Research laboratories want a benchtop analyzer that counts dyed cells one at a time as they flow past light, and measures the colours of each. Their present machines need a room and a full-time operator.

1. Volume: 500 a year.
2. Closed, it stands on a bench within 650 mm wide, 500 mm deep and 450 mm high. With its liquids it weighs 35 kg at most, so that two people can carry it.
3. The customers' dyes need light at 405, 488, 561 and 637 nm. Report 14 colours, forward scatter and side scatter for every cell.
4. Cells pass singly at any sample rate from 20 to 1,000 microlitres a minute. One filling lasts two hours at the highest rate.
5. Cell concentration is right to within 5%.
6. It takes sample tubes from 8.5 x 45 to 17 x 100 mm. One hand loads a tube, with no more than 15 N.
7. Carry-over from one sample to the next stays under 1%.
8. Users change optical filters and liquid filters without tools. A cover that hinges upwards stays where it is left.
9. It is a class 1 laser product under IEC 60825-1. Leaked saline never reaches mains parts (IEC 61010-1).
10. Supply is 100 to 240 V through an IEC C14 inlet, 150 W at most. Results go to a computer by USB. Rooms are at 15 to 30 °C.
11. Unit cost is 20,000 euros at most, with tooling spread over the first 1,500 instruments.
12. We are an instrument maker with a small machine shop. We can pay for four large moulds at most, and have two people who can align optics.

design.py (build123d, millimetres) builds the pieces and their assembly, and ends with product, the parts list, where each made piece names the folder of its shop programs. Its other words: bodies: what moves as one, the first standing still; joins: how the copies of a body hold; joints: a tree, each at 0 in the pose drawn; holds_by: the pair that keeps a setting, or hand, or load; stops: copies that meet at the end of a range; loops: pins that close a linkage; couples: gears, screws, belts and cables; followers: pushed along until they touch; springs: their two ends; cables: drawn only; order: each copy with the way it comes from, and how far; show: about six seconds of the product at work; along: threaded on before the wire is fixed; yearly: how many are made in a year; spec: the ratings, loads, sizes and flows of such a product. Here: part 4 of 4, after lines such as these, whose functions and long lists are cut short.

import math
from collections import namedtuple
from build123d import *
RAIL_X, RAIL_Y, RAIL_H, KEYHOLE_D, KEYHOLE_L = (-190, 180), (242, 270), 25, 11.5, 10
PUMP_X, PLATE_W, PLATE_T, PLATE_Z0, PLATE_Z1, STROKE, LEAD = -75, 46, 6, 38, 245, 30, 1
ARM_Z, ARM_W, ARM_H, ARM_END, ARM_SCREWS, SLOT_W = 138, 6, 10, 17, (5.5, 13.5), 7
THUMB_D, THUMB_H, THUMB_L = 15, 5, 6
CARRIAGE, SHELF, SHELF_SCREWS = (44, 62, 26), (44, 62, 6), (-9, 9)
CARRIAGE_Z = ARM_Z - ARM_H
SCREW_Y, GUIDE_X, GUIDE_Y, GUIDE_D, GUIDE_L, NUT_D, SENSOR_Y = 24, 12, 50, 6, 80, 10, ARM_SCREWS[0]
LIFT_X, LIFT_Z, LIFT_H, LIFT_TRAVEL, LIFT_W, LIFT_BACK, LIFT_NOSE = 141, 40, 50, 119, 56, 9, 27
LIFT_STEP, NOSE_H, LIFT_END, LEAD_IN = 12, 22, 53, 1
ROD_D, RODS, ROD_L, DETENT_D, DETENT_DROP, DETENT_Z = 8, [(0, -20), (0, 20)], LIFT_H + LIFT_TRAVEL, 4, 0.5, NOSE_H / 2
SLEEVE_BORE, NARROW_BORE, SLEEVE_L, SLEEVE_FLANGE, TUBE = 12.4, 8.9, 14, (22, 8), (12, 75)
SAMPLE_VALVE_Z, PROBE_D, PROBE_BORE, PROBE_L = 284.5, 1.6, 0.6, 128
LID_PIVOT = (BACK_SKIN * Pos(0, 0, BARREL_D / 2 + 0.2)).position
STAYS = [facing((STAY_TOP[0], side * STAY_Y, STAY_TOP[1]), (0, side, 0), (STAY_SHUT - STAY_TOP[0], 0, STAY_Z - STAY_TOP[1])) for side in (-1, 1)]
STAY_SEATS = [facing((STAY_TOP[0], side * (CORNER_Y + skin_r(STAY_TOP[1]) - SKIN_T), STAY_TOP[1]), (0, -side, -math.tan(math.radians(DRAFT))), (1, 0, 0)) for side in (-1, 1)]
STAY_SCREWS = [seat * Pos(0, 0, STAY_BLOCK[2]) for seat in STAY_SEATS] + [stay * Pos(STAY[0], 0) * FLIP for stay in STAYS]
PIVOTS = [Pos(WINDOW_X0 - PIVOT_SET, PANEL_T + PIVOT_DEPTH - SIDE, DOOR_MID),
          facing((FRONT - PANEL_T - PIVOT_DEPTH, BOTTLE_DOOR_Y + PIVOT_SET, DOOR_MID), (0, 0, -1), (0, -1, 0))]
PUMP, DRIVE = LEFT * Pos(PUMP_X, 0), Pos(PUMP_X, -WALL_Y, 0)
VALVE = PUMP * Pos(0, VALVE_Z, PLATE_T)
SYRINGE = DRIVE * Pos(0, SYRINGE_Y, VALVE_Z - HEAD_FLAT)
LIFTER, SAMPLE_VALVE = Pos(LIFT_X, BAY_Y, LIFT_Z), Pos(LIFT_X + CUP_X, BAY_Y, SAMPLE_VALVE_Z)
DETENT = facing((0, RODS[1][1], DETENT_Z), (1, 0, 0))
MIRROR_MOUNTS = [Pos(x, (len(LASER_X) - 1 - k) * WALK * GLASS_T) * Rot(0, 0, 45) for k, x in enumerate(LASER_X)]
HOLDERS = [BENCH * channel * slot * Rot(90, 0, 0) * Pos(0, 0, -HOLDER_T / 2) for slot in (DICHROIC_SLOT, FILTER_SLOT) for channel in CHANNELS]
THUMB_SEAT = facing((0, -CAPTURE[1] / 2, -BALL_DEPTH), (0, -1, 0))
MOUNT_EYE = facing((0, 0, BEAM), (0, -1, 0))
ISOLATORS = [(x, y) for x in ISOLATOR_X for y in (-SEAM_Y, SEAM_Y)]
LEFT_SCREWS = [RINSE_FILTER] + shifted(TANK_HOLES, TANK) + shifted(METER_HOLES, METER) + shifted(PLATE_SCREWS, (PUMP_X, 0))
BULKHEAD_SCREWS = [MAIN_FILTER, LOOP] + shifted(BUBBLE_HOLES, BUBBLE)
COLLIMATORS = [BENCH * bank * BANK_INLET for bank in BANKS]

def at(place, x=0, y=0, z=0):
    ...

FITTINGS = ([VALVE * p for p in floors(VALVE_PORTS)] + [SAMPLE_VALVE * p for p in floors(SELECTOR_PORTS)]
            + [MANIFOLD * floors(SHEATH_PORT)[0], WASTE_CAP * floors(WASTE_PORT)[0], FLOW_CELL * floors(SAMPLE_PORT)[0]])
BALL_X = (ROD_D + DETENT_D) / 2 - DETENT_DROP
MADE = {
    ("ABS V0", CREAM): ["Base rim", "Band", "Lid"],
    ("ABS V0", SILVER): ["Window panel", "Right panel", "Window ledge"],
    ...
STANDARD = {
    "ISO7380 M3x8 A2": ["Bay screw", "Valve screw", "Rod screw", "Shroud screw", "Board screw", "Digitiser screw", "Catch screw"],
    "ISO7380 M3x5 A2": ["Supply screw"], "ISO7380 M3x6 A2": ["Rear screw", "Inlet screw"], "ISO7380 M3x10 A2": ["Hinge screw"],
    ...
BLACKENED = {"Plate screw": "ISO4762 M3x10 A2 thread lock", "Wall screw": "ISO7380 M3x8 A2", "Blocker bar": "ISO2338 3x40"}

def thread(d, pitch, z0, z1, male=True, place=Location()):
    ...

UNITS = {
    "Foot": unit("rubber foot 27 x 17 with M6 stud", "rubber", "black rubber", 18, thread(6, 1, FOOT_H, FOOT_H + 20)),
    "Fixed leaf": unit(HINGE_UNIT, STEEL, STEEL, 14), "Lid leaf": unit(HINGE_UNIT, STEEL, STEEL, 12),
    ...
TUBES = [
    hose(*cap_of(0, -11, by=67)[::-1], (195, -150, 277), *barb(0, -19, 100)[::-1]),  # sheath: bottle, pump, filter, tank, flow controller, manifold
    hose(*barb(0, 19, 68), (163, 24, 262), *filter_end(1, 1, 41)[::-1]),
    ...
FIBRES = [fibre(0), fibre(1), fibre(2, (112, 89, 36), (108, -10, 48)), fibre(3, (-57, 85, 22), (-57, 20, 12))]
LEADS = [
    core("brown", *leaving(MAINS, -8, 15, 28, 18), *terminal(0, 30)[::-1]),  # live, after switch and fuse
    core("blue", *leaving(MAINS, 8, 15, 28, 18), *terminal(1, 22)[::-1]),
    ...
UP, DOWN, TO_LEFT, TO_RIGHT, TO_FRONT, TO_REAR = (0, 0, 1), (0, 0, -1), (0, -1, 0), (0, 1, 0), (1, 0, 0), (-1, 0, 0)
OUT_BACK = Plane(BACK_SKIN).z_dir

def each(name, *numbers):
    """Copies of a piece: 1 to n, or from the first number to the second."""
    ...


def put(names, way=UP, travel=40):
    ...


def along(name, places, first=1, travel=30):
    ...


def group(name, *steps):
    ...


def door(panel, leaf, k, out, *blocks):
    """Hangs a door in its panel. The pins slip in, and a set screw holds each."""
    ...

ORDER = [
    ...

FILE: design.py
    group("left side", put("Left wall"), put(each("Clinch nut", 2), TO_FRONT), put("Grommet-1", TO_LEFT), put("@syringe pump", TO_LEFT, 70),
          put("@filter 1", TO_LEFT), put(["Buffer tank", "Flow controller"], TO_LEFT), put("Proximity sensor-1", TO_RIGHT), put("Sensor nut-2", TO_LEFT), put("Sensor nut-3", TO_RIGHT),
          put(each("Wall screw", len(LEFT_SCREWS)), TO_RIGHT), put("Tube union", TO_LEFT)),  # the union hangs on its two tubes
    group("right side", put("Right wall"), put(each("Clinch nut", 3, 4), TO_FRONT), put(each("Board standoff", 6), TO_RIGHT), put(["Controller", "Power supply"], TO_LEFT),
          put(each("Board screw", 6), TO_LEFT), put(each("Supply screw", 2), TO_RIGHT)),
    group("bulkhead", put("Bulkhead"), put(each("Clinch nut", 5, 6), TO_REAR), put(each("Grommet", 2, 3) + each("Fluid pump", 2) + each("Bay pillar", 2) + ["Sample loop", "Bubble sensor"], TO_FRONT),
          put("@filter 2", TO_FRONT), put(each("Pump screw", 4) + each("Wall screw", len(LEFT_SCREWS) + 1, len(LEFT_SCREWS + BULKHEAD_SCREWS)), TO_REAR)),

    group("slide", put("Lifter"), put("Detent insert", TO_FRONT), put("Target screw", TO_REAR), put(["Plain rod", "Lifter rod"], DOWN, 60), put("Detent ball", TO_FRONT), put("Detent spring", TO_FRONT), put("Detent screw", TO_FRONT)),
    group("lifter", put("Lifter bracket"), put("@slide", TO_FRONT), put(each("Rod screw", 2), DOWN), put(each("Rod screw", 3, 4))),
    group("selector", put("Sample valve"), *along("Fitting", FITTINGS[6:9], 7), put("Probe", DOWN), put("Wash collar", DOWN, PROBE_L),
          put("Probe sleeve", DOWN, PROBE_L), put("Wash barb", TO_REAR)),
    group("bay", put("Sample bay"), put("Grommet-4", TO_FRONT), put("@lifter", TO_FRONT, 90), put(each("Wall rivet", 5, 6), TO_FRONT),
          put("Proximity sensor-2", TO_REAR), put("Sensor nut-4", TO_FRONT), put("Sensor nut-5", TO_REAR), put("@selector", TO_FRONT, 90), put(each("Valve screw", 2), TO_REAR)),
    group("injector", put("Sample manifold"), group("capillary", put("Capillary"), put("Transducer", TO_REAR)), put("@capillary", UP, 60), put("Sheath manifold"),
          *along("Fitting", FITTINGS[9:10], 10), *along("Fitting", FITTINGS[11:], 12)),
    *[group(f"holder {k + 1}", put(f"Filter holder-{k + 1}"), *along(*(("Dichroic mirror", "Bandpass filter")[k // 15], [p], k % 15 + 1))) for k, p in enumerate(HOLDERS)],
    group("focus", put("Focusing lens"), put("Lock ring", TO_FRONT)),
    group("optics", put("Optical plate"), put(each("Isolator", 4) + ["Interlock", "Earth washer-3", "Heat sink"], DOWN), put(["Interlock nut", "Earth lug-3"] + each("Sink screw", 4), DOWN), put("Earth screw", DOWN),
          put(each("Laser base", 4) + each("Lens mount", 2) + ["Lens stage", "Blocker bar"]), put(each("Mount screw", 9, 14)), put("@focus", TO_REAR, 15),
          put(each("Mirror mount", 4)), put(each("Mount screw", 8)), *along("Beam mirror", [p * MOUNT_EYE for p in MIRROR_MOUNTS], travel=6),
          put(each("Laser", 4)), put(each("Laser screw", 8)), put("@injector", UP, 70), put(["Cell seal-1"] + each("Cell spacer", 2)), put("Flow cell"), put("Cell seal-2"),
          put("Waste cap"), put(each("Cell washer", 2)), put(each("Cell screw", 2), UP, 70), *along("Fitting", FITTINGS[10:11], 11), put("Collection lens", TO_RIGHT, 45), put("Scatter detector", TO_FRONT),
          put(each("Filter bank", 4)), put(each("Bank screw", 8)), *along("Collimator", COLLIMATORS, travel=12), put(each("Photomultiplier", 8), TO_RIGHT),
          put(each("Photomultiplier", 9, 15) + ["Port plug"], TO_LEFT), put(each("Shroud pillar", 2)), put("Shroud", UP, 70), put(each("Shroud screw", 2))),
    group("rear", put("Rear panel"), put("Earth stud", TO_REAR), put(each("Clinch nut", 7, 8) + ["Fan"], TO_FRONT), put(["Mains inlet"] + each("Fan screw", 4), TO_REAR),
          put(each("Inlet screw", 2), TO_REAR), put(each("Lock nut", 5, 8), TO_FRONT), *[put(f"Earth {name}", TO_FRONT) for name in "washer-1 lug-1 nut-1 lug-4 lug-5 lug-6 nut-3".split()]),
    group("chassis", put("Floor"), put(each("Guard standoff", 3), DOWN), put("Digitiser"), put(each("Digitiser screw", 2), DOWN), put("@left side"), put("@right side"),
          put("@bulkhead", TO_FRONT), put(each("Wall rivet", 4), TO_FRONT), put("@bay"), put(each("Floor rivet", 8), DOWN), put(each("Bay screw", 2), TO_FRONT, 90), put("Drip dish", TO_FRONT, 90),
          put("Guard", TO_LEFT), put(each("Guard screw", 2) + ["Guard knob"], UP, 12), put("@optics", UP, 90),
          *[{"put": [f"Lock nut-{k + 1}"], "path": [(0, 0, -12), (0, -y / 3, 0), (-300, 0, 0)]} for k, (x, y) in enumerate(ISOLATORS)], put("@rear", TO_REAR), put(each("Rear screw", 4), TO_REAR)),
    group("window panel", *door("Window panel", "Pane", 1, TO_LEFT, put(each("Hinge block", 2), TO_RIGHT)), put(each("Panel tongue", 2), TO_RIGHT), put("Panel tongue-7", TO_FRONT)),
    group("right panel", put("Right panel"), put(each("Panel tongue", 4, 5), TO_LEFT), put("Panel tongue-8", TO_FRONT)),
    group("front panel", *door("Front panel", "Bottle door", 2, TO_FRONT, put(each("Door stud", 4) + ["Earth stud-2"], TO_FRONT),  # the studs go in before the paint
                               put(each("Door block", 2), TO_REAR), put(each("Door nut", 4), TO_REAR)),
          put("Door knob", TO_FRONT), put("Knob screw", TO_REAR), put("Panel tongue-3", TO_RIGHT), put("Panel tongue-6", TO_LEFT),
          put(each("Panel tongue", 9, 10) + each("Status lamp", 3), TO_REAR), *[put(f"Earth {name}-2", TO_REAR) for name in ("washer", "lug", "nut")]),
    group("band", put("Band"), put("Lid catch"), put(each("Catch screw", 2), DOWN)),
    group("lid", put("Lid"), put(each("Nut plate", 2) + ["Lid strike"], DOWN), *along("Stay block", STAY_SEATS), put(each("Stay", 2), DOWN, 60), *along("Stay screw", STAY_SCREWS[:2]),
          put(["Left rail", "Right rail"], DOWN), *[{"put": [f"Stay screw-{k}"], "path": [(0, y, 0), (0, 0, -60)]} for k, y in ((3, 45), (4, -45))]),
    put(each("Foot", 4)), put("Base rim"), put("@chassis"), put(each("Post", 4)), {"put": ["Drip tray-1"], "path": [(0, 0, 5), (150, 0, 0)]}, put(each("Large bottle", 2) + each("Small bottle", 2), UP, 20),
    put("@window panel", UP, 320), put("@right panel", UP, 320), put("@front panel", UP, 320), put("Cross member"), put("@band"), put(each("Band screw", 4)),
    *[put(f"@holder {k + 1}") for k in range(len(HOLDERS))], put(each("Bank hood", 4)),
    {"put": ["@lid"], "path": [(KEYHOLE_L, 0, 0), (0, 0, 60)]},  # the band screws are tightened with the lid raised
    *[put([f"Fixed leaf-{k}", f"Lid leaf-{k}"], OUT_BACK) for k in (1, 2)], put(each("Hinge screw", 8), OUT_BACK),
    *[{"put": [name], "path": [(0, 0, lift), (80, 0, 0)]} for name, lift in (("Tube sleeve-1", SLEEVE_L + 2), ("Sample tube-1", NOSE_H + SLEEVE_FLANGE[1]), ("Narrow sleeve-1", 3))],
]


def joined(kind, names, to):
    return [[a, b, kind] for a, b in zip(names, [to] * len(names) if isinstance(to, str) else to)]


SPRING_END = LIFTER * DETENT
THREADED = {"Thumbscrew": {"threads": thread(4, 0.7, 0, THUMB_L - 1.5)}, "Capture block": {"threads": thread(4, 0.7, 0, -4, False, THUMB_SEAT)}}
product = {
    "name": "Benchtop acoustic focusing flow cytometer",
    "yearly": 500,
    "pieces": {name: {"folder": name.lower().replace(" ", "_"), "material": material, "finish": finish, **THREADED.get(name, {})} for (material, finish), names in MADE.items() for name in names}
    | {name: {"bought": size} for size, names in STANDARD.items() for name in names} | UNITS
    | {name: {"bought": size, "finish": "blackened steel"} for name, size in BLACKENED.items()},
    "bodies": {
        "frame": ["Floor-1"],
        "lid": ["Lid-1", *each("Lid leaf", 2), *each("Nut plate", 2), "Lid strike-1", *each("Hinge screw", 5, 8), *each("Stay block", 2), *each("Stay screw", 2)],
        "left stay": ["Stay-1", "Stay screw-3"],
        "right stay": ["Stay-2", "Stay screw-4"],
        "syringe door": ["Pane-1", "Hinge strip-1", "Catch ring-1", "Catch stud-1"],
        "bottle door": ["Bottle door-1", "Hinge strip-2", "Catch ring-2", "Catch stud-2", "Door knob-1", "Knob screw-1"],
        "lead screw": ["Lead screw-1"],
        "carriage": ["Carriage-1", "Lead nut-1", *each("Nut screw", 2), "Capture block-1", *each("Arm screw", 2), "Thumbscrew-1", "Plunger-1", "Plunger tip-1"],  # the thumbscrew, undone to change the syringe, stays tight here
        "rotor": ["Rotor-1", "Rotor spring-1", "Valve shaft-1"],  # the rotor floats on the tang, and the spring presses it on the head
        "lifter": ["Lifter-1", "Detent insert-1", "Detent screw-1", "Detent spring-1", "Target screw-1", "Tube sleeve-1", "Sample tube-1"],
        "detent": ["Detent ball-1"],
    },

    "joins": [
        *joined("glue", each("Panel tongue", 10), [f"{p} panel-1" for p in "Window Window Front Right Right Front Window Right Front Front".split()]),
        *joined("glue", ["Window ledge-1", *each("Hinge block", 2)], "Window panel-1"),  # blocks and strips: structural acrylic on bare faces
        *joined("glue", ["Catch plate-1", *each("Status lamp", 3)], "Front panel-1"),
        *joined("glue", ["Hinge strip-1", "Catch ring-1", "Catch stud-1"], "Pane-1"),  # elastic adhesive along the pane, and on glass
        *joined("glue", ["Hinge strip-2", "Catch ring-2", "Catch stud-2"], "Bottle door-1"),
        *joined("glue", each("Magnet", 2), ["Window ledge-1", "Catch plate-1"]),
        *joined("glue", each("Stay block", 2) + each("Nut plate", 2) + ["Lid strike-1"], "Lid-1"),
        *joined("glue", ["Probe-1", "Probe sleeve-1"], "Wash collar-1"),
        *joined("glue", each("Beam mirror", 4), each("Mirror mount", 4)),
        *joined("glue", each("Dichroic mirror", 15) + each("Bandpass filter", 15), each("Filter holder", 30)),
        *joined("glue", ["Transducer-1", "Sample manifold-1", "Sheath manifold-1"], "Capillary-1"),
        *joined("press", each("Door stud", 4), "Front panel-1"),
        *joined("press", each("Guide rod", 2) * 2, ["Pump shelf-1"] * 2 + ["Pump shelf-2"] * 2),
        *joined("press", each("Clinch nut", 8), [f"{name}-1" for name in ("Left wall", "Right wall", "Bulkhead", "Rear panel") for _ in range(2)]),  # nuts, standoffs and studs are self-clinching
        *joined("press", each("Board standoff", 6), "Right wall-1"),
        *joined("press", each("Guard standoff", 3), "Floor-1"),
        *joined("press", each("Earth stud", 2) + ["Blocker bar-1"], ["Rear panel-1", "Front panel-1", "Optical plate-1"]),
        ["Detent insert-1", "Lifter-1", "press"],  # set hot
        ["Probe-1", "Fitting-7", "crimp"],  # the fitting's ferrule closes on it as it is screwed home
        *joined("snap", each("Grommet", 4), ["Left wall-1", "Bulkhead-1", "Bulkhead-1", "Sample bay-1"]),
        *joined("clamp", each("Sheath filter", 2), each("Filter clip", 2)),
        *joined("rests", each("Filter holder", 30), [f"Filter bank-{k % 15 // 4 + 1}" for k in range(30)]),
        *joined("rests", each("Large bottle", 2) + each("Small bottle", 2), "Drip tray-1"),
        *joined("rests", each("Bank hood", 4), each("Filter bank", 4)), ["Narrow sleeve-1", "Lifter bracket-1", "rests"],
        *joined("rests", ["Drip tray-1", "Drip dish-1"], "Floor-1"), *joined("rests", ["Tube sleeve-1", "Sample tube-1"], "Lifter-1"),
    ],
    "joints": [
        {"name": "lid", "type": "hinge", "on": "frame", "moves": "lid", "at": at(Pos(LID_PIVOT)), "axis": TO_LEFT, "range": [0, 90], "holds_by": ["Fixed leaf-1", "Lid leaf-1"]},
        *[{"name": name, "type": "hinge", "on": "lid", "moves": name, "at": at(stay), "axis": TO_RIGHT} for name, stay in zip(("left stay", "right stay"), STAYS)],  # they swing only as far as their slots let them
        {"name": "syringe door", "type": "hinge", "on": "frame", "moves": "syringe door", "at": at(PIVOTS[0]), "axis": DOWN, "range": [0, 90], "holds_by": "hand"},  # both doors swing freely, and a magnet holds each shut
        {"name": "bottle door", "type": "hinge", "on": "frame", "moves": "bottle door", "at": at(PIVOTS[1]), "axis": UP, "range": [0, 90], "holds_by": "hand"},
        {"name": "lead screw", "type": "hinge", "on": "frame", "moves": "lead screw", "at": at(DRIVE, 0, SCREW_Y, ARM_Z + SHELF[2]), "axis": UP, "range": [0, 360 * STROKE / LEAD]},
        {"name": "plunger", "type": "slide", "on": "frame", "moves": "carriage", "at": at(DRIVE, 0, SCREW_Y, CARRIAGE_Z), "axis": DOWN, "range": [0, STROKE]},
        {"name": "valve", "type": "hinge", "on": "frame", "moves": "rotor", "at": at(VALVE), "axis": TO_RIGHT},
        {"name": "lifter", "type": "slide", "on": "frame", "moves": "lifter", "at": at(LIFTER), "axis": UP, "range": [0, LIFT_TRAVEL], "holds_by": ["Detent ball-1", "Lifter rod-1"]},
        {"name": "detent", "type": "slide", "on": "lifter", "moves": "detent", "at": at(SPRING_END, z=BALL_X), "axis": TO_FRONT, "range": [0, DETENT_DROP]},
    ],
    "loops": [{"between": ["frame", name], "type": "slot", "at": at(foot, z=3), "axis": TO_RIGHT, "along": TO_FRONT} for name, foot in zip(("left stay", "right stay"), STAY_SCREWS[2:])],
    "stops": [{"joint": joint, "at": value, "between": [a + "-1", b]} for joint, value, a, b in [
        ("lid", 0, "Lid", "Band-1"), ("lid", 90, "Left rail", "Stay screw-3"), ("syringe door", 0, "Pane", "Window ledge-1"), ("syringe door", 90, "Hinge strip", "Window panel-1"),
        ("bottle door", 0, "Bottle door", "Catch plate-1"), ("bottle door", 90, "Front panel", "Hinge strip-2"), ("plunger", 0, "Capture block", "Pump shelf-1"),
        ("plunger", STROKE, "Carriage", "Pump shelf-2"), ("lifter", 0, "Lifter", "Lifter bracket-1"), ("lifter", LIFT_TRAVEL, "Lifter", "Lifter bracket-1")]],
    "couples": [{"follows": "plunger", "drive": "lead screw", "ratio": LEAD / 360, "between": ["Lead nut-1", "Lead screw-1"]}],
    "followers": [{"joint": "detent", "between": ["Detent ball-1", "Lifter rod-1"], "toward": -1}],
    "springs": [{"copy": "Detent spring-1", "from": ["detent", at(SPRING_END, z=BALL_X + DETENT_D / 2)], "to": ["lifter", at(SPRING_END, z=LIFT_NOSE - 10)]}],
    "cables": TUBES + FIBRES + LEADS,
    "order": ORDER,
    "show": [{"light": True, "move": {"lifter": LIFT_TRAVEL}, "seconds": 1}, {"move": {"valve": 180}, "seconds": 0.5},
             {"move": {"lead screw": 360 * STROKE / LEAD}, "seconds": 1.5, "steady": True}, {"move": {"lead screw": 0}, "seconds": 1.5, "steady": True},
             {"move": {"lid": 90, "syringe door": 90, "bottle door": 80, "lifter": 0}, "seconds": 1.5}],
    "spec": {
        "size": [430, 580, 400], "grams": 29000, "volts": 230, "watts": 100,
        "work": [{"drive": "lead screw", "by": "motor", "out": "plunger", "travel": STROKE, "newtons": 60, "rated": 250}],
        "flows": [{"of": "water", "bar": 2, "in": at(FITTINGS[5], z=18), "out": at(SYRINGE, z=-9), "open": {"valve": 0}, "shut": {"valve": 90}, "bore": 0.8}],
    },
}
